Builders of control cabinets need to feed contactors, relays and controls at 230 V from a 575 V supply that may sit 5% low or high at a given site. They need an open, air-cooled single-phase control transformer that isolates the two circuits. It is screwed to the upright mounting plate of a closed cabinet and runs continuously for years without attention. The fitter wires it with ordinary hand tools. If it fails it is replaced whole.

The cabinet supplies the protection: a slow 3.15 A fuse in each supply line and 3.5 A protection on the output. Sister versions with other voltages will follow on the same frame.

The maker is a medium-sized transformer firm with winding, sheet-metal, machining, welding and varnishing shops. Suppliers offer moulding, casting, extrusion, turned parts, die cutting, plating and standard hardware.

| Item | Target or limit |
|---|---|
| Volume | 6,000 a year |
| Rating | 800 VA continuous, 50/60 Hz |
| Output | 230 V ±5%, no load to warm full load, at a matched supply |
| Size | 170 wide x 145 deep x 160 mm high off the plate |
| Mass | 12 kg at most |
| Heat into the cabinet | 70 W at most |
| Temperature | 40 °C air, class B insulation |
| Switch-on | the supply fuses hold |
| Winding to winding | 4 kV test, 8.9 mm creepage |
| Between supply connections | 6.1 mm clearance |
| Connections | copper wire to 4 mm², 60 N pull for a minute, 40 N tool push |
| Sister versions | up to six connections on a side |
| Mounting | four M6 screws on 122 x 108 mm |
| Cabinet's earth wire | 6.3 x 0.8 mm push-on receptacle |

---

**What the rating asks for**

At 800 VA the output carries about 3.5 A and the supply about 1.5 A with losses. A site that is 5% off needs its own connection, so I tap the primary for 546, 575 and 604 V. With the common end that makes four supply connections and two output connections. The load cases that shape the metal and plastic are small: 10 kg hanging from an upright plate, a fitter's push, and a pull on a wire. Heat, voltage and the width of the cabinet settle most of the rest.

**Choosing the core**

A toroid would be lighter. But its closed ring keeps more residual flux, so its switch-on surge is harsher on a 3.15 A fuse. It also offers no former to carry terminals. I take an EI core, whose joints leave a small gap.

EI 180 is 180 mm wide and too large. EI 120 has a 20 x 60 mm window against 25 x 75 for EI 150. For the same power its centre leg must grow in proportion, to about 5,160 mm², which is a stack 129 mm deep. With the coil bulging out at both faces that passes 145 mm. EI 150 with a 66 mm stack fits.

The centre leg is 50 x 66 mm. With 632 turns at 575 V and 95% iron in the stack, flux density is 575 / (4.44 x 50 x 632 x 0.00330 x 0.95) = 1.31 T. That leaves some room before saturation. The taps lie 32 turns either side, so flux stays the same at 546 and 604 V.

Interleaving the sheets would lower the magnetising current, but about 250 sheets in each core means 1.5 million a year laid by turns. Instead I stamp and interlock an E stack and an I stack in M400-50A, butt them, and run two TIG seams in notches on the outer faces. The seams are about 25 mm from the coil. The price is that the three legs only butt. The corner holes stay empty.

**Fitting the copper into 22 mm**

The secondary has 264 turns, which gives 575 x 264 / 632 = 240 V at no load. Wire of 0.8 mm in the primary runs at 3.0 A/mm² (3.1 on the 546 V tap), and 1.25 mm in the secondary at 2.8.

Between the bobbin's cheeks there are 69.2 mm. The creepage between windings has to come out of that height, so each winding is 60 mm high with 4 mm of margin tape at both ends. Copper then stands 4.6 mm short of each cheek. Round the edge of the 0.5 mm barrier the path is 4.6 + 0.5 + 4.6 = 9.7 mm.

Ten primary layers, the barrier and six secondary layers build 18.1 mm at the corners. With 10% bulge and a lapped wrap that becomes 20.9 mm at the side. From tube to window liner there are 22.2 mm. The bulge is assumed, and 17% would close the gap, so a trial coil must be measured before release. Both layer counts are even, so both windings end at the top, near the terminals.

**A bobbin that carries the terminals**

The bobbin is moulded in PA6-GF30 V0, with a rail in front and one behind. Supply goes to the front and output to the back, which keeps the two circuits apart. The halves of the mould form the bore, and two side slides form the winding space, so the walls taper both ways. The bobbin stands on pads with 0.4 mm of play under the I stack. Without that play it could hold the core's joint open.

One moulded terminal block per side would mean a new mould for every number of connections. I use single poles at 8 mm pitch, in PA6 V0, keyed side by side and closed by an end plate. Each rail has ribs for ten poles and the cheek has eight lead slots a side, which covers the six asked for. Each housing hooks over the rail and latches beneath it. The latch is 0.75 mm thick and about 10 mm long, and bends 0.8 mm: strain is 1.5 x 0.75 x 0.8 / 10² = 0.9%, below the 4% or so that dry PA6 takes.

**Holding a wire in 8 mm of width**

A screw standing directly on stranded wire splays it. I let an M3 screw stand on a brass bar and draw up a steel cage, so the cage's floor presses the wire against the bar. At 0.5 N m the pull is roughly 0.5 / (0.14 x 0.003) = 1,200 N. The force closes in metal, because the plastic roof of the throat lies 0.2 mm above the contact face.

A cage folded from 1 mm strip would see 1,200 x 5 / 8 = 750 N mm on a 1 mm³ section in its floor, or 750 MPa. So I saw it from 6 mm square bar and broach the window. Its 1 mm sides then carry 1,200 / 12 = 100 MPa. The floor is as thick as the travel, 4.2 mm, so no wire can slip under a shut cage.

The bar ends in a lug with an eye. The winding's own end is hooked through it and soldered. Bare lugs at 8 mm pitch are only 4.1 mm apart, so a cover clips on after soldering, with a fin that overlaps the next housing's side wall by 1.4 mm. The shortest way round is 1.1 + 0.9 + 1.4 + 1.5 + 2.1 = 7.0 mm.

**Foot and earth**

The foot is 2 mm DC01, stamped from bare strip so that it welds cleanly, with a raised seat and four slots of 7.5 x 15 mm. The weight pulls the upper pair of screws with 101 N x 68.5 / 108 = 64 N, which bends the foot at about 26 MPa on average. A nickel-plated steel blade, resistance-welded to the right leg, takes the earth receptacle.

I buy the M3 x 8 pan-head screws. Liners, markers and labels are die-cut.

**Order of assembly**

1. Wind primary and margins, barrier, secondary and margins, and wrap on the bobbin.
2. Weld the E stack to the foot and the earth tab to the E stack.
3. Lower the coil, slide in the liners, fit the I stack and weld its two seams.
4. Vacuum-impregnate and bake, with rails, lead ends and earth blade masked. No terminal is on yet, so none gets varnish in its thread.
5. Fill and stack the poles, push the blocks on the rails, then hook, solder and inspect the leads from the front and back.
6. Clip on the covers, test, and add markers and labels.

**Check against the brief**

- Volume: the stamped and moulded pieces suit 6,000 a year; tooling is not costed.
- Rating: at 60 Hz flux falls to 1.31 x 50 / 60 = 1.09 T, so 50 Hz governs. Running continuously for years hangs on the winding temperature below.
- Output: 240 V at no load, +4.4%. Warm copper loses about 35 W of 800, or 4.4%, which gives about 230 V at full load. Met by calculation.
- Size: 150 x 129 x 140 mm, within 170 x 145 x 160. Met.
- Mass: 10.25 kg, of which the core is about 7 kg and copper 1.8 kg; the limit is 12 kg. Met.
- Heat: about 35 W in copper and 20 W in iron, 55 W in all. To be tested.
- Temperature: 55 W over 0.1 m² at 10 W/m²K is a rise of 55 K, so about 95 °C at the surface. The windings inside run hotter, and their hot spot must be worked out against class B's 130 °C. To be tested.
- Switch-on: I estimate a surge of 14 times rated current, about 21 A. Whether the slow fuse holds is to be tested.
- Winding to winding: 9.7 mm creepage against 8.9, met; 4 kV to be tested.
- Supply connections: 7.0 mm clearance with the pieces centred. The worst case is that two bars and a cover take up all their sideways play, and the cover also drops by the 0.25 mm that its clip allows. A fin that overlapped the next housing's wall by only 1.1 mm would then leave about 5.9 mm and miss the limit. The fin reaches 0.3 mm further up, which leaves 5.9 + 0.3 = 6.2 mm. The limit is 6.1 mm, and moulding tolerances can use up that last 0.1 mm, so this isn't yet shown to be met. They must be added to the sum, and the bar's 2.4 mm tail narrowed if it falls short. The gap is still to be checked on moulded housings and covers. Creepage over the roof between two screwdriver holes is tight and must be measured on the first mouldings.
- Wires: the open cage gives 4.0 x 4.2 mm, enough for 4 mm². Friction on two faces at 0.2 would hold 480 N. The 60 N pull and 40 N push on the plastic are to be tested.
- Sister versions: ten poles and eight lead slots a side for six connections, met.
- Mounting and earth blade: slots on 122 x 108 mm and a 6.3 x 0.8 mm blade, met in size. The blade's coined lead-in is still to be drawn.

Two weaknesses stay. The transformer is not short-circuit proof and relies on the cabinet's fuses. Its terminals are shrouded but it is otherwise open, so it belongs only in a closed cabinet.

design.py (build123d, millimetres) builds the pieces and their assembly, and ends with product, the parts list, where each made piece names the folder of its shop programs. Its other words: bodies: what moves as one, the first standing still; joins: how the copies of a body hold; joints: a tree, each at 0 in the pose drawn; stops: copies that meet at the end of a range; couples: gears, screws, belts and cables; order: each copy with the way it comes from, and how far; show: about six seconds of the product at work; in_place: wound, tied or threaded where it sits; yearly: how many are made in a year; spec: the ratings, loads, sizes and flows of such a product; tools: tool points with their payload; harnesses: wires and cables with their ends, holds and runs, cut to length.

FILE: design.py
"""Single-phase control transformer, 800 VA, 575 V to 230 V, on a welded EI core."""
from math import cos, radians, sin, tan

from build123d import *


DRAFT = 0.6  # degrees, on the deep walls of the mouldings
SLOPE = tan(radians(DRAFT))

# Foot; its slots take M6 screws
FOOT_T, FOOT_BEND_R, FOOT_CORNER_R = 2, 2, 3
FOOT_W, FOOT_D = 150, 129
SEAT_W, SEAT_D, SEAT_Z, RAMP_ANGLE = 141, 67, 6.5, 40
FLANGE_Y = 43  # where the flanges reach their full width
CUTOUT_X, CUTOUT_W = 26, 12.5
CUTOUT_Y = 28  # inner end
SLOT_L, SLOT_W, SLOT_PITCH = 15, 7.5, (122, 108)

# Core: scrapless EI 150
LEG, STACK, SHEET_T = 25, 66, 0.5
CORE_W, TONGUE_W, WINDOW_H, E_H = 6 * LEG, 2 * LEG, 3 * LEG, 4 * LEG
CORE_HOLE_D, WELD_NOTCH = 8, 1.5
JOINT_Z = SEAT_Z + E_H

# Bobbin for EI 150 x 66, about the middle of its tube
BOBBIN_L, CHEEK_W, CHEEK_D, CHEEK_T, CHEEK_R = 74, 98, 129, 2.4, 10
BORE_PLAY = 0.4  # at the waist of the bore
TUBE_X, TUBE_Y, TUBE_R, ROOT_R = 27.3, 35.3, 2.5, 0.6
BOBBIN_END = BOBBIN_L / 2
END_PLAY = 0.4  # under the I stack, so that the bobbin cannot hold the core's joint open
BOBBIN_Z = JOINT_Z - END_PLAY - BOBBIN_END
WALL_Y, WALL_H, WALL_R = STACK / 2 + 0.6, 22, 2.5
RAIL_W, RAIL_Y, RAIL_T, RAIL_H, RAIL_TAPER, WEB_T = 105, 41, 1.8, 10, 0.1, 2
RAIL_TOP = BOBBIN_END + 21
RIB_PITCH, RIB_T, RIB_Y, RIB_KNEE, RIB_R = 7.5, 1.5, 38, 2.3, 4
RIB_REACH, SHORT_RIB_REACH = 62, 54
LEAD_SLOT_W, LEAD_SLOT_Y, SHORT_SLOT_Y, FINGER_R = 2.4, 36.2, 45, 1.8
BOX_Y, BOX_GAP = 40, 1.2
INDEX_T, INDEX_H, INDEX_COUNT = 1.1, 3, 11  # ribs in the rail's channel that stand between the terminals' hooks
LOW_RIB_H = 5  # under the lower cheek
PAD_W, PAD_L = 2, 40  # pads on which it stands in the windows

# Windings, 1.1 turns a volt for 1.3 T; the primary has taps at 5% under and over
PRIMARY_VOLTS, PRIMARY_AMPS, PRIMARY_WIRE = 575, 1.49, 0.8
PRIMARY_TURNS, TAP_TURNS = 632, 32
SECONDARY_VOLTS, SECONDARY_AMPS, SECONDARY_WIRE, SECONDARY_TURNS = 230, 3.47, 1.25, 264
HZ = 50  # the lower of its two rated frequencies
PRIMARY_LAYERS, SECONDARY_LAYERS = 10, 6  # of 67 and 44 turns; even numbers, so that both end at the top
ENAMEL, LAYER_FILM, BARRIER_T = 0.08, 0.05, 0.5
# each pole's net, the y of the layer that its lead comes from, and the lead's free length
LEADS = [("in 0", 36.1, 22), ("in 546 V", 44.4, 16), ("in 575 V", 45.1, 15.5), ("in 604 V", 44.9, 15.5),
         ("out 0", 47.7, 14), ("out 230 V", 54.9, 14)]

# Coil: layer lies on layer at the corners, and the sides bulge by a share of that build
PRIMARY_BUILD = PRIMARY_LAYERS * (PRIMARY_WIRE + ENAMEL + LAYER_FILM)
BARRIER_BUILD = PRIMARY_BUILD + BARRIER_T
COIL_BUILD = BARRIER_BUILD + SECONDARY_LAYERS * (SECONDARY_WIRE + ENAMEL + LAYER_FILM)
SIDE_BULGE, FRONT_BULGE = 0.1, 0.15
COIL_H = BOBBIN_L - 2 * CHEEK_T
MARGIN_W = 4  # tape at both ends of both windings: 9.7 of creepage round the barrier's edge
WINDING_H = COIL_H - 2 * (MARGIN_W + ROOT_R)
WRAP_T, LAP_T = 0.8, 0.25
LAPS = [((6.5, 8), (25, 34)), ((-30, -31), (5, -2))]  # lower and upper edge of each lap, at left and right
LINER_T, LINER_PROUD = 0.5, 5
LINER_SIZE = (BOBBIN_L, STACK + 2 * LINER_PROUD)

# Terminal for wire to 4 mm2: u runs out from the rail's face, h up from its top edge
POLE_PITCH = 8
SIDE_WALL = END_PLATE_T = 1.5
INPUT_POLES, OUTPUT_POLES = 4, 2
BACK_U, FRONT_U, BROW_U, LIP_U = 2, 22, 21, 22.7
TOP_H, LIP_H, BROW_H, SEAM_H, UNDER_H = 13, 10.3, 4.4, -8.7, -12
MOUTH_W, MOUTH_X, MOUTH_H = 6, 0.35, (-8, 5.6)
THROAT_W, THROAT_U, THROAT_H = 4, 16, (-4.8, -0.4)  # its roof is above the bar's contact face
SCREW_X, SCREW_U, DRIVER_D = SIDE_WALL / 2, 8.7, 5.2
GROOVE_U, GROOVE_W, GROOVE_DEPTH = 11.5, 1.4, 0.6
KEYS, KEY_SIZE, KEY_L = [(3.7, 9.2), (19.1, 8.4)], (1.1, 5.6), 1.2  # the front key stays on the first pole too
MARKER_U, MARKER_W, MARKER_T = 18, 4.8, 0.5
PLATE_KEY_L = 2.5
KEY_TIGHT, BEAD_H, BEAD_R, BEAD_L, BEAD_AT = 0.08, 0.2, 0.3, 2, 0.8  # a bead on each key clicks into its socket
HOOK_T, HOOK_L = 3.2, 7.7
LATCH_W, LATCH_T, LATCH_GAP, LATCH_PLAY, BARB = 5.2, 0.75, 1.3, 0.25, 0.8
WALL, POCKET_PLAY = 1.3, 0.2
RECESS_H = -10.2  # the underside lies above the side walls' edge: 9 of creepage from pole to pole

# Lug cover: it snaps on after soldering
SKIRT = [(13.6, UNDER_H), (19, -20.5), (FRONT_U, -20.5)]
COVER_PLAY, COVER_WALL = 0.05, 1.2
FIN_T, FIN_U, FIN_H = 0.9, 1.3, (-18.8, -10.5)  # its top overlaps the next housing's wall, for clearance from lug to lug
CATCH_U, CATCH_H, CATCH_PLAY = (14.7, 17.5), -9.85, 0.25  # a ledge in the housing
CLIP_T, CLIP_BARB, CLIP_NOSE = 0.7, 0.4, 1.1

# Rising cage clamp
BAR_T, BAR_W, BAR_BEND_R, BAR_U, BAR_PLAY = 1.2, 3.4, 1, 3.7, 0.3
TIP_U, TIP_L, TIP_ANGLE = 12.6, 3, 45  # the bar's tip turns up and rests above the throat
SHOULDER_W, SHOULDER_H, SHOULDER_R = 6.1, (-6.5, -2.5), 0.5
TAIL_W, TAIL_H, TAIL_U = 2.4, -13.7, 12.5
LUG_W, LUG_L, EYE_W, EYE_L = 3.9, 5, 1.5, 2.5  # the winding's end is hooked through the eye before it is soldered
CAGE_W, CAGE_ROOF_T, WINDOW_R, COUNTERSINK_D = 6, 3.2, 0.25, 4  # the countersink clears the thread's run-out under the head
CAGE_WINDOW = (THROAT_H[0], BAR_T / 2)
CAGE_TRAVEL = -BAR_T / 2 - THROAT_H[0]
CAGE_BOTTOM, CAGE_TOP = CAGE_WINDOW[0] - CAGE_TRAVEL, CAGE_WINDOW[1] + CAGE_ROOF_T  # raised, its floor shuts the throat
SCREW_D, SCREW_PITCH, SCREW_L, HEAD_D, HEAD_H = 3, 0.5, 8, 5.6, 2.4
HEAD_SEAT_H = BAR_T / 2 + SCREW_L
EAVES_H, ROOF_H, ROOF_W = HEAD_SEAT_H + 1.6, HEAD_SEAT_H + HEAD_H + 0.4, 3.4  # the roof follows the screw's head

# Earth tab: quick-connect blade 6.3 x 0.8 to IEC 61210; the coined lead-in across its tip is left off
TAB_T, TAB_W, TAB_FOOT_L, TAB_ARM_L, TAB_ANGLE, TAB_BEND_R = 0.8, 7.5, 10.5, 11, 50, 0.8
BLADE_W, BLADE_L, BLADE_TIP, BLADE_HOLE_D, BLADE_HOLE_AT = 6.3, 8, 0.9, 1.65, 4.5
TAB_X, TAB_Z = 65.5, 67.5

# Labels
LABEL_T, LABEL_R = 0.2, 1
RATING_LABEL, EARTH_LABEL, EARTH_LABEL_AT = (76, 23), (15, 10), (60, -22)

# Middle lines of the bent pieces
RAMP_RUN = (SEAT_Z - FOOT_T) / tan(radians(RAMP_ANGLE))
FOOT_HALF = [(SEAT_D / 2, SEAT_Z - FOOT_T / 2), (SEAT_D / 2 + RAMP_RUN, FOOT_T / 2), (FOOT_D / 2, FOOT_T / 2)]
FOOT_LINE = [(-y, z) for y, z in reversed(FOOT_HALF)] + FOOT_HALF
TAB_TIP = (-TAB_T / 2 - TAB_ARM_L * sin(radians(TAB_ANGLE)), TAB_ARM_L * cos(radians(TAB_ANGLE)))
TAB_LINE = [(-TAB_T / 2, -TAB_FOOT_L), (-TAB_T / 2, 0), TAB_TIP]
BAR_LINE = [(-TAIL_U, TAIL_H), (-BAR_U, TAIL_H), (-BAR_U, 0), (-TIP_U, 0),
            (-TIP_U - TIP_L * cos(radians(TIP_ANGLE)), TIP_L * sin(radians(TIP_ANGLE)))]

OPEN_SIDE = Plane((POLE_PITCH / 2, 0, 0), x_dir=(0, -1, 0), z_dir=(-1, 0, 0))  # a housing's (u, h) plane
POCKET_DEPTH = POLE_PITCH - SIDE_WALL
FROM_BELOW = (Align.CENTER, Align.MIN)

# Each lead leaves the coil under the slot next to its pole
LEAD_AT = [((k - (count - 1) / 2) * RIB_PITCH * side, -side * y)
           for side, count, leads in ((1, INPUT_POLES, LEADS[:INPUT_POLES]), (-1, OUTPUT_POLES, LEADS[INPUT_POLES:]))
           for k, (net, y, length) in enumerate(leads)]


def polygon(*points, mode=Mode.ADD):
    return Polygon(*points, align=None, mode=mode)


def bent_section(line, thickness, radius):
    """Section of a strip that follows a middle line, with an inside bend radius."""
    with BuildSketch() as section:
        with BuildLine():
            FilletPolyline(*line, radius=radius + thickness / 2)
        trace(line_width=thickness)
    return section.sketch


def tapered_strip(width, y0, y1):
    """Plan of a rib or rail that narrows with the draft from y0 to y1."""
    tip = width / 2 - (y1 - y0) * SLOPE
    with BuildSketch() as plan:
        polygon((-width / 2, y0), (width / 2, y0), (tip, y1), (-tip, y1))
    return plan.sketch


def drafted_plan(x, y, radius):
    """Rounded rectangle that narrows with the draft toward front and back."""
    with BuildSketch() as plan:
        add(tapered_strip(2 * x, 0, y))
        fillet(plan.vertices().group_by(Axis.Y)[-1], radius)
        mirror(about=Plane.XZ)
    return plan.sketch


def make_foot():
    with BuildPart() as foot:
        with BuildSketch(Plane.YZ):
            add(bent_section(FOOT_LINE, FOOT_T, FOOT_BEND_R))
        extrude(amount=FOOT_W / 2, both=True)
        with BuildSketch() as plan:
            Rectangle(FOOT_W, FOOT_D)
            Rectangle(FOOT_W, 2 * FLANGE_Y, mode=Mode.SUBTRACT)
            Rectangle(SEAT_W, 2 * FLANGE_Y)
            fillet(plan.vertices().filter_by(lambda v: abs(v.Y) > FLANGE_Y + 1), FOOT_CORNER_R)
            with GridLocations(2 * CUTOUT_X, FLANGE_Y + CUTOUT_Y, 2, 2):
                RectangleRounded(CUTOUT_W, FLANGE_Y - CUTOUT_Y, FOOT_T / 2, mode=Mode.SUBTRACT)
            fillet(plan.vertices().filter_by(lambda v: abs(v.X) > SEAT_W / 2 - 1 and abs(v.Y) < FLANGE_Y + 1), FOOT_T / 2)
            with GridLocations(*SLOT_PITCH, 2, 2):
                SlotOverall(SLOT_L, SLOT_W, rotation=90, mode=Mode.SUBTRACT)
        extrude(amount=SEAT_Z, mode=Mode.INTERSECT)
    return foot.part


def make_e_stack():
    with BuildPart() as stack:
        with BuildSketch(Plane.XZ) as sheet:
            Rectangle(CORE_W, E_H, align=FROM_BELOW)
            chamfer(sheet.vertices(), WELD_NOTCH)
            with Locations((0, LEG)), GridLocations(TONGUE_W + LEG, 0, 2, 1):
                Rectangle(LEG, WINDOW_H, align=FROM_BELOW, mode=Mode.SUBTRACT)
            with Locations((0, LEG / 2)), GridLocations(CORE_W - LEG, 0, 2, 1):
                Circle(CORE_HOLE_D / 2, mode=Mode.SUBTRACT)
        extrude(amount=STACK / 2, both=True)
    return stack.part


def make_i_stack():
    with BuildPart() as stack:
        with BuildSketch(Plane.XZ) as sheet:
            Rectangle(CORE_W, LEG, align=FROM_BELOW)
            chamfer(sheet.vertices().group_by(Axis.Y)[0], WELD_NOTCH)
            with Locations((0, LEG / 2)), GridLocations(CORE_W - LEG, 0, 2, 1):
                Circle(CORE_HOLE_D / 2, mode=Mode.SUBTRACT)
        extrude(amount=STACK / 2, both=True)
    return stack.part


def make_earth_tab():
    with BuildPart() as tab:
        with BuildSketch(Plane.YZ):
            add(bent_section(TAB_LINE, TAB_T, TAB_BEND_R))
        extrude(amount=TAB_W / 2, both=True)
        with BuildSketch(Plane((0, *TAB_TIP)).rotated((TAB_ANGLE - 90, 0, 0))):
            Rectangle(2 * TAB_W, 2 * BLADE_L)
            polygon((BLADE_W / 2 - BLADE_TIP, 0), (BLADE_W / 2, BLADE_TIP), (BLADE_W / 2, BLADE_L),
                    (-BLADE_W / 2, BLADE_L), (-BLADE_W / 2, BLADE_TIP), (BLADE_TIP - BLADE_W / 2, 0), mode=Mode.SUBTRACT)
            with Locations((0, BLADE_HOLE_AT)):
                Circle(BLADE_HOLE_D / 2)
        extrude(amount=TAB_T, both=True, mode=Mode.SUBTRACT)
    return tab.part


def bobbin_bore():
    """Bore for the EI 150 centre leg, drafted from its waist."""
    with BuildPart() as bore:
        with BuildSketch():
            Rectangle(TONGUE_W + BORE_PLAY, STACK + BORE_PLAY)
        extrude(amount=BOBBIN_END, both=True, taper=-DRAFT)
    return bore.part


def bobbin_rib(line):
    """One rib between the back wall and a cheek; line is its free edge."""
    with BuildPart() as rib:
        with BuildSketch(Plane.YZ):
            with BuildLine():
                FilletPolyline(*line, radius=RIB_R)
                Polyline(line[-1], (TUBE_Y, line[-1][1]), (TUBE_Y, line[0][1]), line[0])
            make_face()
        extrude(amount=RIB_T, both=True)
        with BuildSketch():
            add(tapered_strip(RIB_T, TUBE_Y, CHEEK_D / 2))
        extrude(amount=BOBBIN_L, both=True, mode=Mode.INTERSECT)
    return rib.part


def bobbin_rail():
    """Back wall with the terminal rail, and a cored box under each end."""
    web, wall_top = RAIL_TOP - RAIL_H, BOBBIN_END + WALL_H
    box_x, box_floor = 6 * RIB_PITCH - RIB_T / 2, BOBBIN_END + BOX_GAP
    with BuildPart() as rail:
        with BuildSketch(Plane.YZ):
            polygon((WALL_Y, BOBBIN_END), (TUBE_Y, BOBBIN_END), (TUBE_Y, web - 0.1), (RAIL_Y, web), (RAIL_Y, RAIL_TOP),
                    (RAIL_Y - RAIL_T + RAIL_TAPER, RAIL_TOP), (RAIL_Y - RAIL_T, web + WEB_T), (TUBE_Y, web + WEB_T),
                    (TUBE_Y - 0.15, wall_top), (WALL_Y + WALL_H * SLOPE, wall_top))
        extrude(amount=RAIL_W / 2, both=True)
        with BuildSketch(Plane.XY.offset(web + WEB_T)):
            with Locations((0, TUBE_Y - 0.5)), GridLocations(POLE_PITCH, 0, INDEX_COUNT, 1):
                Rectangle(INDEX_T, RAIL_Y - TUBE_Y - RAIL_T / 2 + 0.5, align=FROM_BELOW)
        extrude(amount=INDEX_H, taper=DRAFT)
        with BuildSketch(Plane.XZ.offset(-TUBE_Y)):
            with Locations((0, box_floor)), GridLocations(RAIL_W / 2 + box_x, 0, 2, 1):
                Rectangle(RAIL_W / 2 - box_x, web + 1 - box_floor, align=FROM_BELOW)
        extrude(amount=TUBE_Y - BOX_Y, taper=DRAFT)
        with BuildSketch(Plane.XZ.offset(-BOX_Y)):
            with Locations((0, box_floor + RIB_T)), GridLocations(RAIL_W / 2 + box_x, 0, 2, 1):
                Rectangle(RAIL_W / 2 - box_x - 2 * RIB_T, web - 0.2 - box_floor - RIB_T, align=FROM_BELOW)
        extrude(amount=BOX_Y - TUBE_Y, taper=DRAFT, mode=Mode.SUBTRACT)
        with BuildSketch():
            add(tapered_strip(RAIL_W, WALL_Y, RAIL_Y))
        extrude(amount=wall_top, mode=Mode.INTERSECT)
        fillet(rail.edges().group_by(Axis.Z)[-1].filter_by(lambda e: e.length < WALL_R), WALL_R)
    return rail.part


def make_bobbin():
    edge, inner = CHEEK_D / 2, BOBBIN_END - CHEEK_T
    rib_top, rib_foot, low = RAIL_TOP - RAIL_H + 1, BOBBIN_END - 0.4, -BOBBIN_END - LOW_RIB_H
    with BuildPart() as bobbin:
        with BuildSketch(Plane.YZ):
            polygon((0, inner), (edge, inner + edge * SLOPE), (edge, BOBBIN_END - (edge - TUBE_Y) * SLOPE),
                    (TUBE_Y, BOBBIN_END), (0, BOBBIN_END))
            mirror(about=Plane.XZ)
        extrude(amount=CHEEK_W / 2, both=True)
        with BuildSketch():
            add(drafted_plan(CHEEK_W / 2, edge, CHEEK_R))
        extrude(amount=BOBBIN_END, both=True, mode=Mode.INTERSECT)
        with BuildSketch():
            add(drafted_plan(TUBE_X, TUBE_Y, TUBE_R))
        extrude(amount=BOBBIN_END, both=True)
        split(bisect_by=Plane.XZ, keep=Keep.BOTTOM)
        roots = bobbin.edges().filter_by(lambda e: inner < abs(e.center().Z) < inner + 1)
        fillet(roots.filter_by(lambda e: abs(e.center().X) < TUBE_X and 1 < e.center().Y < TUBE_Y + 1), ROOT_R)
        # lead slots, between round-ended fingers
        with BuildSketch() as slots:
            with Locations((-CHEEK_W / 2, edge)):
                Rectangle(CHEEK_W, RIB_PITCH, align=Align.MIN)
            for k in range(-4, 4):
                end = SHORT_SLOT_Y if k in (-4, 3) else LEAD_SLOT_Y
                with Locations(Location(((k + 0.5) * RIB_PITCH, 0), 180)):
                    add(tapered_strip(LEAD_SLOT_W + 2 * (edge - end) * SLOPE, -edge, -end))
            fillet(slots.vertices().filter_by(lambda v: abs(v.Y - edge) < 0.01 and abs(v.X) < 4 * RIB_PITCH), FINGER_R)
            fillet(slots.vertices().filter_by_position(Axis.Y, 0, SHORT_SLOT_Y + 1), LEAD_SLOT_W / 2 - 0.2)
        extrude(amount=BOBBIN_END, mode=Mode.SUBTRACT)
        add(bobbin_rail())
        for reach, pitch, count in ((RIB_REACH, RIB_PITCH, 9), (SHORT_RIB_REACH, 10 * RIB_PITCH, 2)):
            rib = bobbin_rib([(RIB_Y, rib_top), (RIB_Y, BOBBIN_END + RIB_KNEE), (reach, rib_foot)])
            with GridLocations(pitch, 0, count, 1):
                add(rib)
        # low wall and ribs under the lower cheek
        with BuildSketch(Plane.YZ):
            polygon((WALL_Y, -BOBBIN_END), (WALL_Y + LOW_RIB_H * SLOPE, low), (TUBE_Y, low), (TUBE_Y, -BOBBIN_END))
        extrude(amount=5 * RIB_PITCH + RIB_T, both=True)
        rib = bobbin_rib([(RIB_Y, low + 0.5), (RIB_Y + RIB_R, -BOBBIN_END - RIB_KNEE), (RIB_REACH, -rib_foot)])
        with GridLocations(2 * RIB_PITCH, 0, 6, 1):
            add(rib)
        mirror(about=Plane.XZ)
        with BuildSketch(Plane.XY.offset(-BOBBIN_END)):
            with GridLocations(TONGUE_W + LEG, 0, 2, 1):
                Rectangle(PAD_W, PAD_L)
        extrude(amount=BOBBIN_L + END_PLAY - WINDOW_H)
        add(bobbin_bore(), mode=Mode.SUBTRACT)
    return bobbin.part


def coil_outline(build, extra=0):
    """Outline of the coil when it is wound to a build, plus an even layer."""
    x, y = TUBE_X - TUBE_R, TUBE_Y - TUBE_R
    with BuildSketch() as outline:
        with BuildLine():
            for s in (1, -1):
                ThreePointArc((s * x, -s * y), (s * (x + SIDE_BULGE * build), 0), (s * x, s * y))
                ThreePointArc((s * x, s * y), (0, s * (y + FRONT_BULGE * build)), (-s * x, s * y))
        make_face()
        offset(amount=TUBE_R + build + extra)
    return outline.sketch


def coil_layer(inside, outside, height):
    with BuildPart() as layer:
        with BuildSketch(Plane.XY.offset(-height / 2)):
            add(outside)
            add(inside, mode=Mode.SUBTRACT)
        extrude(amount=height)
    return layer.part


def margin_tape(inside, outside, leads):
    """Tape wound as high as its winding, round the sleeves of the leads; the lower copy keeps their notches."""
    with BuildPart() as margin:
        add(coil_layer(inside, outside, MARGIN_W))
        with BuildSketch(), Locations(*leads):
            SlotOverall(2 * LEAD_SLOT_W, LEAD_SLOT_W, rotation=90)
        extrude(amount=MARGIN_W, both=True, mode=Mode.SUBTRACT)
    return margin.part


def make_primary():
    return coil_layer(drafted_plan(TUBE_X, TUBE_Y, TUBE_R), coil_outline(PRIMARY_BUILD), WINDING_H)


def make_primary_margin():
    return margin_tape(drafted_plan(TUBE_X, TUBE_Y, TUBE_R), coil_outline(PRIMARY_BUILD), LEAD_AT[:INPUT_POLES])


def make_barrier():
    return coil_layer(coil_outline(PRIMARY_BUILD), coil_outline(BARRIER_BUILD), COIL_H)


def make_secondary():
    return coil_layer(coil_outline(BARRIER_BUILD), coil_outline(COIL_BUILD), WINDING_H)


def make_secondary_margin():
    return margin_tape(coil_outline(BARRIER_BUILD), coil_outline(COIL_BUILD), LEAD_AT[INPUT_POLES:])


def make_wrap():
    with BuildPart() as wrap:
        with BuildSketch(Plane.XZ):
            for lower, upper in LAPS:
                polygon((-CHEEK_W / 2, lower[0]), (CHEEK_W / 2, lower[1]), (CHEEK_W / 2, upper[1]), (-CHEEK_W / 2, upper[0]))
        extrude(amount=CHEEK_D / 2, both=True)
        add(coil_layer(coil_outline(COIL_BUILD), coil_outline(COIL_BUILD, WRAP_T + LAP_T), COIL_H), mode=Mode.INTERSECT)
        add(coil_layer(coil_outline(COIL_BUILD), coil_outline(COIL_BUILD, WRAP_T), COIL_H))
    return wrap.part


def cut_sheet(size, thickness):
    with BuildPart() as sheet:
        with BuildSketch():
            RectangleRounded(*size, LABEL_R)
        extrude(amount=thickness)
    return sheet.part


def make_liner():
    return cut_sheet(LINER_SIZE, LINER_T)


def make_rating_label():
    return cut_sheet(RATING_LABEL, LABEL_T)


def make_earth_label():
    return cut_sheet(EARTH_LABEL, LABEL_T)


def make_input_marker():
    return cut_sheet((INPUT_POLES * POLE_PITCH, MARKER_W), MARKER_T)


def make_output_marker():
    return cut_sheet((OUTPUT_POLES * POLE_PITCH, MARKER_W), MARKER_T)


def terminal_outline(*underside):
    """Side outline of housing and end plate; its heel bears on the whole height of the rail's face."""
    with BuildSketch() as outline:
        polygon((0, UNDER_H), *underside, (FRONT_U, BROW_H), (BROW_U, BROW_H), (BROW_U, LIP_H), (LIP_U, LIP_H), (LIP_U, TOP_H),
                (BACK_U, TOP_H), (BACK_U, HOOK_T), (0, HOOK_T))
        fillet(outline.vertices().group_by(Axis.X)[-1].sort_by(Axis.Y)[-1], (TOP_H - LIP_H) * 0.7)
        with Locations((MARKER_U, TOP_H)):
            Rectangle(MARKER_W + 2 * POCKET_PLAY, 2 * MARKER_T, mode=Mode.SUBTRACT)
    return outline.sketch


def key_beads(face, tight):
    """A bead across each key, or its groove in a socket; low enough to strip from the mould."""
    with BuildPart() as beads:
        with Locations(face), Locations(*KEYS), Locations((BEAD_R - BEAD_H - KEY_SIZE[0] / 2, 0, BEAD_AT)):
            Cylinder(BEAD_R + tight / 2, BEAD_L, rotation=(90, 0, 0))
    return beads.part


def terminal_pockets():
    # room for bar, cage, screw and the cover's clip, the grooved sockets for the keys, and the coring
    near, far = SCREW_U - CAGE_W / 2 - POCKET_PLAY, SCREW_U + CAGE_W / 2 + POCKET_PLAY
    slot, ledge, floor = (BAR_T + BAR_PLAY) / 2, -BAR_T / 2 - 0.05, CAGE_BOTTOM - POCKET_PLAY
    over, below, lip = ledge + 2 * slot, UNDER_H - 1, TIP_U + 1
    with BuildPart() as pockets:
        with BuildSketch(OPEN_SIDE):
            polygon((BAR_U - slot, below), (BAR_U + slot, below), (BAR_U + slot, ledge - 0.7), (BAR_U + slot + 0.7, ledge),
                    (near, ledge), (near, floor), (far, floor), (far, ledge), (lip, ledge), (lip, over),
                    (far, over), (far, EAVES_H), (SCREW_U + ROOF_W / 2, ROOF_H), (SCREW_U - ROOF_W / 2, ROOF_H), (near, EAVES_H),
                    (near, over), (BAR_U - slot, over))
            with Locations(Location((TIP_U, 0), TIP_ANGLE)), Locations((0, ledge)):
                Rectangle(TIP_L + BAR_PLAY, 2 * slot, align=Align.MIN)
            polygon((BACK_U - 0.5, below), (CATCH_U[0], below), (CATCH_U[0], CATCH_H), (CATCH_U[1], CATCH_H), (CATCH_U[1], below),
                    (LIP_U, below), (LIP_U, SEAM_H), (FRONT_U - WALL, SEAM_H), (THROAT_U, THROAT_H[0] - WALL),
                    (far + WALL, THROAT_H[0] - WALL), (far + WALL, RECESS_H), (BACK_U - 0.5, RECESS_H))
            with Locations(*KEYS):
                Rectangle(*KEY_SIZE)
            with Locations((far + WALL, BROW_H)):
                RectangleRounded(KEYS[1][0] - KEY_SIZE[0] / 2 - far - 2 * WALL, TOP_H - MARKER_T - WALL - BROW_H, 0.5, align=Align.MIN)
            with Locations((KEYS[0][0], over + WALL)):
                RectangleRounded(WALL, 3, 0.5, align=FROM_BELOW)
        extrude(amount=POCKET_DEPTH, taper=DRAFT)
        # the catch stops short of the cover's fin
        with BuildSketch(OPEN_SIDE), Locations((CATCH_U[0] - 0.5, below)):
            Rectangle(CATCH_U[1] - CATCH_U[0] + 1, SEAM_H - below, align=Align.MIN)
        extrude(amount=FIN_T + 2 * POCKET_PLAY)
        add(key_beads(OPEN_SIDE, 0))
    return pockets.part


def latch_gap():
    """Frees the latch from the housing's back and from the heel beside it."""
    heel, latch, back = SIDE_WALL - POLE_PITCH / 2, POLE_PITCH / 2 - LATCH_W, LATCH_T + LATCH_GAP
    with BuildPart() as gap:
        with BuildSketch(Plane.XY.offset(UNDER_H)):
            polygon((heel, -back), (POLE_PITCH, -back), (POLE_PITCH, -LATCH_T), (latch, -LATCH_T), (latch, 0.5), (heel, 0.5))
        extrude(amount=-UNDER_H - 0.5, taper=DRAFT)
    return gap.part


def wire_funnel():
    with BuildPart() as funnel:
        for u, x, width, (low, high) in ((FRONT_U, MOUTH_X, MOUTH_W, MOUTH_H), (THROAT_U, SCREW_X, THROAT_W, THROAT_H)):
            with BuildSketch(Plane.XZ.offset(u)), Locations((x, low)):
                Rectangle(width, high - low, align=FROM_BELOW)
        loft()
        extrude(funnel.faces().sort_by(Axis.Y)[-1], amount=THROAT_U - SCREW_U - CAGE_W / 2, taper=DRAFT)
    return funnel.part


def driver_hole():
    """Narrower than the screw's head, which bears on it to open the cage, and wedges in it if turned back too far."""
    with BuildPart() as hole:
        with Locations((SCREW_X, -SCREW_U, EAVES_H)):
            Cone(DRIVER_D / 2, DRIVER_D / 2 + 0.05, TOP_H - EAVES_H, align=(Align.CENTER, Align.CENTER, Align.MIN))
    return hole.part


def make_terminal_housing():
    grip, latch_h = RAIL_TAPER - RAIL_T, -RAIL_H - LATCH_PLAY
    with BuildPart() as housing:
        with BuildSketch(OPEN_SIDE):
            add(terminal_outline(SKIRT[0], (FRONT_U, SEAM_H)))
        extrude(amount=POLE_PITCH)
        draft(housing.faces() - housing.faces().filter_by(Axis.X), OPEN_SIDE, DRAFT)
        # hook over the rail, and the barb with which the latch clicks under it
        with BuildSketch(OPEN_SIDE):
            polygon((LATCH_T, 0), (LATCH_T, HOOK_T), (grip - HOOK_T, HOOK_T), (grip - HOOK_T, -HOOK_L),
                    (grip - 0.7, -HOOK_L), (grip - RAIL_TAPER / 2, 1 - HOOK_L), (grip, 0))
        extrude(amount=POCKET_DEPTH, taper=DRAFT)
        with BuildSketch(OPEN_SIDE):
            polygon((LATCH_T, latch_h), (-BARB, latch_h), (-BARB, latch_h - 0.4), (0, UNDER_H), (LATCH_T, UNDER_H))
        extrude(amount=LATCH_W, taper=DRAFT)
        # the heel's face is flat on the rail
        with BuildSketch(OPEN_SIDE.offset(POCKET_DEPTH)):
            polygon((0, -RAIL_H), (LATCH_T, -RAIL_H), (LATCH_T, 0), (0, 0))
        extrude(amount=SIDE_WALL)
        # the keys enter the next pole; a groove runs down the closed side
        with BuildSketch(OPEN_SIDE.offset(POLE_PITCH)), Locations(*KEYS):
            Rectangle(KEY_SIZE[0] + KEY_TIGHT, KEY_SIZE[1] + KEY_TIGHT)
        extrude(amount=KEY_L, taper=DRAFT)
        add(key_beads(OPEN_SIDE.offset(POLE_PITCH), KEY_TIGHT))
        with BuildSketch(OPEN_SIDE.offset(POLE_PITCH)), Locations((GROOVE_U, 0)):
            Rectangle(GROOVE_W, TOP_H, align=FROM_BELOW)
        extrude(amount=-GROOVE_DEPTH, mode=Mode.SUBTRACT)
        add([terminal_pockets(), latch_gap(), wire_funnel(), driver_hole()], mode=Mode.SUBTRACT)
    return housing.part


def make_end_plate():
    """Drawn where it sits on a housing."""
    with BuildPart() as plate:
        with BuildSketch(OPEN_SIDE):
            add(terminal_outline(*SKIRT))
        extrude(amount=-END_PLATE_T)
        with BuildSketch(OPEN_SIDE), Locations(*KEYS):
            Rectangle(KEY_SIZE[0] + KEY_TIGHT, KEY_SIZE[1] + KEY_TIGHT)
        extrude(amount=PLATE_KEY_L, taper=DRAFT)
        add(key_beads(OPEN_SIDE, KEY_TIGHT))
    return plate.part


def cover_pockets():
    # the slot that frees the clip, and the coring
    top, front = CATCH_H + CATCH_PLAY, FRONT_U - COVER_WALL
    with BuildPart() as pockets:
        with BuildSketch(OPEN_SIDE.offset(COVER_PLAY)) as plan:
            polygon(*SKIRT, (FRONT_U, top - 1))
            offset(amount=-COVER_WALL)
            fillet(plan.vertices(), 0.4)
            polygon((CATCH_U[0] - CATCH_PLAY, top - 1), (front, top - 1), (front, top), (CATCH_U[0] - CATCH_PLAY, top))
        extrude(amount=POCKET_DEPTH - POCKET_PLAY, taper=DRAFT)
    return pockets.part


def make_lug_cover():
    """Drawn where it sits on a housing."""
    side, under = OPEN_SIDE.offset(COVER_PLAY), CATCH_H + CATCH_PLAY
    nose, barb = CATCH_U[0] - CATCH_PLAY - CLIP_NOSE, CATCH_H - CLIP_BARB
    with BuildPart() as cover:
        with BuildSketch(side):
            polygon(*SKIRT, (FRONT_U, SEAM_H))
        extrude(amount=POLE_PITCH - 2 * COVER_PLAY, taper=DRAFT)
        with BuildSketch(side):
            polygon((FIN_U, FIN_H[0]), SKIRT[1], (SKIRT[1][0], FIN_H[1]), (FIN_U, FIN_H[1]))
        extrude(amount=FIN_T)
        with BuildSketch(side):
            polygon((nose, under + CLIP_T), (nose, under + 0.2), (nose + 0.8, barb), (FRONT_U - 0.5, barb), (FRONT_U - 0.5, under + CLIP_T))
        extrude(amount=POCKET_DEPTH - POCKET_PLAY, taper=DRAFT)
        add(cover_pockets(), mode=Mode.SUBTRACT)
    return cover.part


def make_current_bar():
    with BuildPart() as bar:
        with BuildSketch(Plane.YZ):
            add(bent_section(BAR_LINE, BAR_T, BAR_BEND_R))
        extrude(amount=SHOULDER_W / 2, both=True)
        with BuildSketch(Plane.XZ) as outline:
            for width, low, high in ((TAIL_W, TAIL_H - BAR_T, SHOULDER_H[0]), (SHOULDER_W, *SHOULDER_H), (BAR_W, SHOULDER_H[1], TIP_L)):
                with Locations((0, low)):
                    Rectangle(width, high - low, align=FROM_BELOW)
            fillet(outline.vertices().filter_by_position(Axis.Y, TAIL_H, 0), SHOULDER_R)
        extrude(amount=TIP_U + TIP_L, mode=Mode.INTERSECT)
        with BuildSketch(Plane.XY.offset(TAIL_H)), Locations((0, LUG_L / 2 - TAIL_U)):
            RectangleRounded(LUG_W, LUG_L, SHOULDER_R)
        extrude(amount=BAR_T / 2, both=True)
        with BuildSketch(Plane.XY.offset(TAIL_H)), Locations((0, LUG_L / 2 - TAIL_U)):
            SlotOverall(EYE_L, EYE_W, rotation=90)
        extrude(amount=BAR_T, both=True, mode=Mode.SUBTRACT)
    return bar.part


def make_cage():
    """In one piece from square bar; the M3 thread runs through its roof."""
    with BuildPart() as cage:
        with BuildSketch(Plane.XZ):
            with Locations((0, CAGE_BOTTOM)):
                Rectangle(CAGE_W, CAGE_TOP - CAGE_BOTTOM, align=FROM_BELOW)
            with Locations((0, CAGE_WINDOW[0])):
                RectangleRounded(THROAT_W, CAGE_WINDOW[1] - CAGE_WINDOW[0], WINDOW_R, align=FROM_BELOW, mode=Mode.SUBTRACT)
        extrude(amount=CAGE_W / 2, both=True)
        with Locations((0, 0, CAGE_TOP)):
            CounterSinkHole(SCREW_D / 2, COUNTERSINK_D / 2, depth=CAGE_TOP, counter_sink_angle=90)
    return cage.part


def make_screw():
    """ISO 7045 M3 x 8, class 8.8."""
    with BuildPart() as screw:
        with BuildSketch(Plane.XZ):
            polygon((0, -SCREW_L), (1.15, -SCREW_L), (SCREW_D / 2, 0.35 - SCREW_L), (SCREW_D / 2, 0), (HEAD_D / 2, 0),
                    (HEAD_D / 2, 1.1), (1.6, HEAD_H), (0, HEAD_H))
        revolve(axis=Axis.Z)
        with BuildSketch(Plane.XY.offset(HEAD_H)):
            Rectangle(3, 0.7)
            Rectangle(0.7, 3)
        extrude(amount=-1.5, mode=Mode.SUBTRACT)
    return screw.part


# Input block in front, output block behind
RAIL_Z = BOBBIN_Z + RAIL_TOP
FRONT_RAIL, BACK_RAIL = Pos(0, -RAIL_Y, RAIL_Z), Rot(0, 0, 180) * Pos(0, -RAIL_Y, RAIL_Z)
POLES = [rail * Pos((k + 0.5) * POLE_PITCH - (count * POLE_PITCH + END_PLATE_T) / 2, 0, 0)
         for rail, count in ((FRONT_RAIL, INPUT_POLES), (BACK_RAIL, OUTPUT_POLES)) for k in range(count)]
CLAMPS = [pole * Pos(SCREW_X, -SCREW_U, 0) for pole in POLES]
MARKER_AT = Pos(-END_PLATE_T / 2, -MARKER_U, TOP_H - MARKER_T)
COIL_AT = Pos(0, 0, BOBBIN_Z)
MARGINS = [COIL_AT * Pos(0, 0, end * (WINDING_H + MARGIN_W) / 2) for end in (-1, 1)]
CORE_TOP = JOINT_Z + LEG

if __name__ == "__main__":
    liner, housing, end_plate = make_liner(), make_terminal_housing(), make_end_plate()
    bar, cage, screw, cover = make_current_bar(), make_cage(), make_screw(), make_lug_cover()
    primary_margin, secondary_margin = make_primary_margin(), make_secondary_margin()
    assembly = Compound(children=[
        Pos(0, 0, 0) * make_foot(),  # Foot-1
        Pos(0, 0, SEAT_Z) * make_e_stack(),  # E stack-1
        Pos(0, 0, JOINT_Z) * make_i_stack(),  # I stack-1
        Pos(TAB_X, -STACK / 2, TAB_Z) * make_earth_tab(),  # Earth tab-1
        COIL_AT * make_bobbin(),  # Bobbin-1
        *[place * primary_margin for place in MARGINS],  # Primary margin
        COIL_AT * make_primary(),  # Primary winding-1
        COIL_AT * make_barrier(),  # Barrier-1
        *[place * secondary_margin for place in MARGINS],  # Secondary margin
        COIL_AT * make_secondary(),  # Secondary winding-1
        COIL_AT * make_wrap(),  # Outer wrap-1
        *[COIL_AT * Pos(side * (TONGUE_W / 2 + LEG), 0, 0) * Rot(0, -side * 90, 0) * liner for side in (-1, 1)],  # Window liner
        *[pole * housing for pole in POLES],  # Terminal housing
        *[POLES[k] * end_plate for k in (INPUT_POLES - 1, -1)],  # End plate
        *[pole * cover for pole in POLES],  # Lug cover
        *[pole * Pos(SCREW_X, 0, 0) * bar for pole in POLES],  # Current bar
        *[clamp * cage for clamp in CLAMPS],  # Cage
        *[clamp * Pos(0, 0, HEAD_SEAT_H) * screw for clamp in CLAMPS],  # Clamp screw
        FRONT_RAIL * MARKER_AT * make_input_marker(),  # Input marker-1
        BACK_RAIL * MARKER_AT * make_output_marker(),  # Output marker-1
        Pos(0, 0, CORE_TOP) * make_rating_label(),  # Rating label-1
        Pos(*EARTH_LABEL_AT, CORE_TOP) * make_earth_label(),  # Earth label-1
    ])

NUMBERS = range(1, len(POLES) + 1)
INPUTS, OUTPUTS = NUMBERS[:INPUT_POLES], NUMBERS[INPUT_POLES:]
TIGHT = CAGE_TRAVEL / SCREW_PITCH * 360  # degrees from open to shut
UP, DOWN = [0, 0, 1], [0, 0, -1]


def block_steps(numbers, plate, side):
    """Each pole is filled from its open side, which the next pole or the end plate shuts."""
    steps, way = [], {"from": [side, 0, 0], "travel": 12}
    for n in numbers:
        steps += [{"put": [f"Terminal housing-{n}"], **(way if steps else {})},
                  {"group": f"clamp {n}", "steps": [
                      {"put": [f"Current bar-{n}"]},
                      {"put": [f"Cage-{n}"], "path": [[0, 0, TIP_L], [0, -12 * side, 0]]},
                      {"put": [f"Clamp screw-{n}"], "from": UP, "travel": 10}]},
                  {"put": [f"@clamp {n}"], **way}]
    return steps + [{"put": [plate], **way}]


def winding_lead(n):
    """The sleeved end of a winding: it rises through its slot and bows to the eye of pole n, where it is hooked and soldered."""
    net, _, length = LEADS[n - 1]
    start = Vector(*LEAD_AT[n - 1], BOBBIN_Z + WINDING_H / 2)
    eye = (POLES[n - 1] * Pos(SCREW_X, LUG_L / 2 - TAIL_U, TAIL_H - BAR_T / 2)).position
    winding, wire, amps = (("Primary winding-1", "0.5 mm2", PRIMARY_AMPS) if n in INPUTS else
                           ("Secondary winding-1", "1.25 mm2", SECONDARY_AMPS))
    return {"name": f"Lead {n}", "after": "@output block",
            "ends": {"coil": {"on": winding, "by": "lead", "at": list(start), "out": UP},
                     "tail": {"on": f"Current bar-{n}", "by": "solder", "at": list(eye), "out": [0, 1 if start.Y > eye.Y else -1, -1]}},
            "runs": [["coil", length, "tail"]],
            "wires": [[net, "coil.1", "tail.1", f"{wire} black PTFE 600 V", amps]]}


product = {
    "name": "Single-phase control transformer 800 VA",
    "yearly": 6000,
    "pieces": {
        "Foot": {"folder": "foot", "material": "steel DC01", "finish": "#8f9c68 paint"},
        "E stack": {"folder": "e_stack", "material": "electrical steel M400-50A", "finish": "#7d8a62 varnish"},
        "I stack": {"folder": "i_stack", "material": "electrical steel M400-50A", "finish": "#7d8a62 varnish"},
        "Earth tab": {"folder": "earth_tab", "material": "steel DC01", "finish": "nickel"},
        "Bobbin": {"folder": "bobbin", "material": "PA6-GF30 V0", "finish": "#d2c765 plastic"},
        "Primary winding": {"folder": "primary", "material": "copper winding", "finish": "copper"},
        "Primary margin": {"folder": "primary_margin", "material": "insulation winding", "finish": "#e6dfc0 plastic"},
        "Barrier": {"folder": "barrier", "material": "insulation winding", "finish": "#e6dfc0 plastic"},
        "Secondary winding": {"folder": "secondary", "material": "copper winding", "finish": "copper"},
        "Secondary margin": {"folder": "secondary_margin", "material": "insulation winding", "finish": "#e6dfc0 plastic"},
        "Outer wrap": {"folder": "wrap", "material": "insulation winding", "finish": "#2f4759 plastic"},
        "Window liner": {"folder": "liner", "material": "aramid paper", "finish": "#b5b062 plastic"},
        "Terminal housing": {"folder": "terminal_housing", "material": "PA6 V0", "finish": "#ec7428 plastic"},
        "End plate": {"folder": "end_plate", "material": "PA6 V0", "finish": "#ec7428 plastic"},
        "Lug cover": {"folder": "lug_cover", "material": "PA6 V0", "finish": "#ec7428 plastic"},
        "Current bar": {"folder": "current_bar", "material": "brass C260", "finish": "tin"},
        "Cage": {"folder": "cage", "material": "free-cutting steel 11SMnPb30", "finish": "zinc steel"},
        "Clamp screw": {"bought": "ISO7045 M3x8"},
        "Input marker": {"folder": "input_marker", "material": "polyester film", "finish": "white plastic"},
        "Output marker": {"folder": "output_marker", "material": "polyester film", "finish": "white plastic"},
        "Rating label": {"folder": "rating_label", "material": "polyester film", "finish": "white plastic"},
        "Earth label": {"folder": "earth_label", "material": "polyester film", "finish": "#d9dc3c plastic"},
    },
    "bodies": {"frame": ["Foot-1"],
               **{f"screw {n}": [f"Clamp screw-{n}"] for n in NUMBERS},
               **{f"cage {n}": [f"Cage-{n}"] for n in NUMBERS}},
    "joins": [
        ["E stack-1", "Foot-1", "weld"],  # TIG fillets along both ends of the seat, on bare steel
        ["I stack-1", "E stack-1", "weld"],  # two TIG seams in the outer notches; the three legs only butt
        ["Earth tab-1", "E stack-1", "weld"],  # resistance-welded at its foot
        # no glue but the varnish, in which core and coil are vacuum-impregnated and baked before the terminals go on,
        # with rails, lead ends and earth blade masked
        ["Primary winding-1", "Bobbin-1", "glue"], ["Barrier-1", "Primary winding-1", "glue"],
        ["Secondary winding-1", "Barrier-1", "glue"], ["Outer wrap-1", "Secondary winding-1", "glue"],
        ["Bobbin-1", "E stack-1", "glue"], ["Window liner-1", "E stack-1", "glue"], ["Window liner-2", "E stack-1", "glue"],
        *[[f"Terminal housing-{n}", "Bobbin-1", "snap"] for n in NUMBERS],
        *[[f"Lug cover-{n}", f"Terminal housing-{n}", "snap"] for n in NUMBERS],
        # each key is pressed in until its bead clicks into the socket's groove
        *[[f"Terminal housing-{n}", f"Terminal housing-{n - 1}", "press"] for n in (*INPUTS[1:], *OUTPUTS[1:])],
        ["End plate-1", f"Terminal housing-{INPUTS[-1]}", "press"], ["End plate-2", f"Terminal housing-{OUTPUTS[-1]}", "press"],
        # self-adhesive
        *[[f"{tape} margin-{k}", under, "glue"] for tape, under in (("Primary", "Bobbin-1"), ("Secondary", "Barrier-1")) for k in (1, 2)],
        *[["Input marker-1" if n in INPUTS else "Output marker-1", f"Terminal housing-{n}", "glue"] for n in NUMBERS],
        ["Rating label-1", "I stack-1", "glue"], ["Earth label-1", "I stack-1", "glue"],
    ],
    "joints": [joint for n, clamp in zip(NUMBERS, CLAMPS) for joint in (
        {"name": f"screw {n}", "type": "hinge", "on": "frame", "moves": f"screw {n}",
         "at": list((clamp * Pos(0, 0, HEAD_SEAT_H)).position), "axis": DOWN, "range": [0, TIGHT]},
        {"name": f"cage {n}", "type": "slide", "on": "frame", "moves": f"cage {n}",
         "at": list(clamp.position), "axis": UP, "range": [0, CAGE_TRAVEL]})],
    "couples": [{"follows": f"cage {n}", "drive": f"screw {n}", "ratio": SCREW_PITCH / 360,
                 "between": [f"Cage-{n}", f"Clamp screw-{n}"]} for n in NUMBERS],
    "stops": [{"joint": f"cage {n}", "at": at, "between": [f"Cage-{n}", f"Current bar-{n}"]} for n in NUMBERS for at in (0, CAGE_TRAVEL)],
    "order": [
        {"put": ["Foot-1"]},
        {"put": ["E stack-1"], "from": UP, "travel": 10},
        {"put": ["Earth tab-1"], "from": [0, -1, 0], "travel": 10},
        {"group": "coil", "steps": [
            {"put": ["Bobbin-1"]},
            *[{"put": [layer], "in_place": "wound"} for layer in (
                "Primary margin-1", "Primary margin-2", "Primary winding-1", "Barrier-1",
                "Secondary margin-1", "Secondary margin-2", "Secondary winding-1", "Outer wrap-1")]]},
        {"put": ["@coil"], "from": UP, "travel": 90},
        {"put": ["Window liner-1", "Window liner-2"], "from": [0, -1, 0], "travel": 110},
        {"put": ["I stack-1"], "from": UP, "travel": 30},
        # welded, impregnated and baked up to here; the terminals stay clean
        {"group": "input block", "steps": block_steps(INPUTS, "End plate-1", 1)},
        {"put": ["@input block"], "from": UP, "travel": 30},
        {"group": "output block", "steps": block_steps(OUTPUTS, "End plate-2", -1)},
        {"put": ["@output block"], "from": UP, "travel": 30},
        # the lugs lie open to the front for hooking, soldering and inspection, then the covers go on
        *[{"put": [f"Lug cover-{n}"], "from": [0, -1 if n in INPUTS else 1, 0], "travel": 25} for n in NUMBERS],
        {"put": ["Input marker-1", "Output marker-1", "Rating label-1", "Earth label-1"], "from": UP, "travel": 15},
    ],
    "harnesses": [winding_lead(n) for n in NUMBERS],
    "show": [{"move": {f"screw {n}": TIGHT for n in NUMBERS}, "seconds": 3},
             {"move": {f"screw {n}": 0 for n in NUMBERS}, "seconds": 3}],
    "spec": {"mates": [["E stack-1", "EI core 150"], ["Bobbin-1", "EI bobbin 150"],
                       ["Foot-1", "holes 122x108"], ["Earth tab-1", "spade 6.3"]],
             # volts are the input's, amps and fault current the output's, and watts are VA
             # it has no fuse of its own: the cabinet gives it a slow 3.15 A fuse in each supply line and 3.5 A protection on the output
             "volts": PRIMARY_VOLTS, "amps": SECONDARY_AMPS, "hz": HZ, "ka": 0.12, "watts_lost": 55,
             "watts": 800, "cooling": "AN", "ip": 0, "grams": 10250, "size": [FOOT_W, FOOT_D, RAIL_Z + TOP_H],
             "swap": {"pull": UP, "grip": "E stack-1", "live": False, "tools": True},
             "loads": [{"joint": "screw 1", "newton_metres": 0.5},
                       {"on": "Terminal housing-5", "newtons": 40, "way": DOWN,
                        "at": list((CLAMPS[4] * Pos(0, 0, TOP_H)).position)},  # a screwdriver's push
                       {"on": "Terminal housing-1", "newtons": 60, "way": [0, -1, 0]}]},  # one-minute pull-out test of a 4 mm2 wire
}
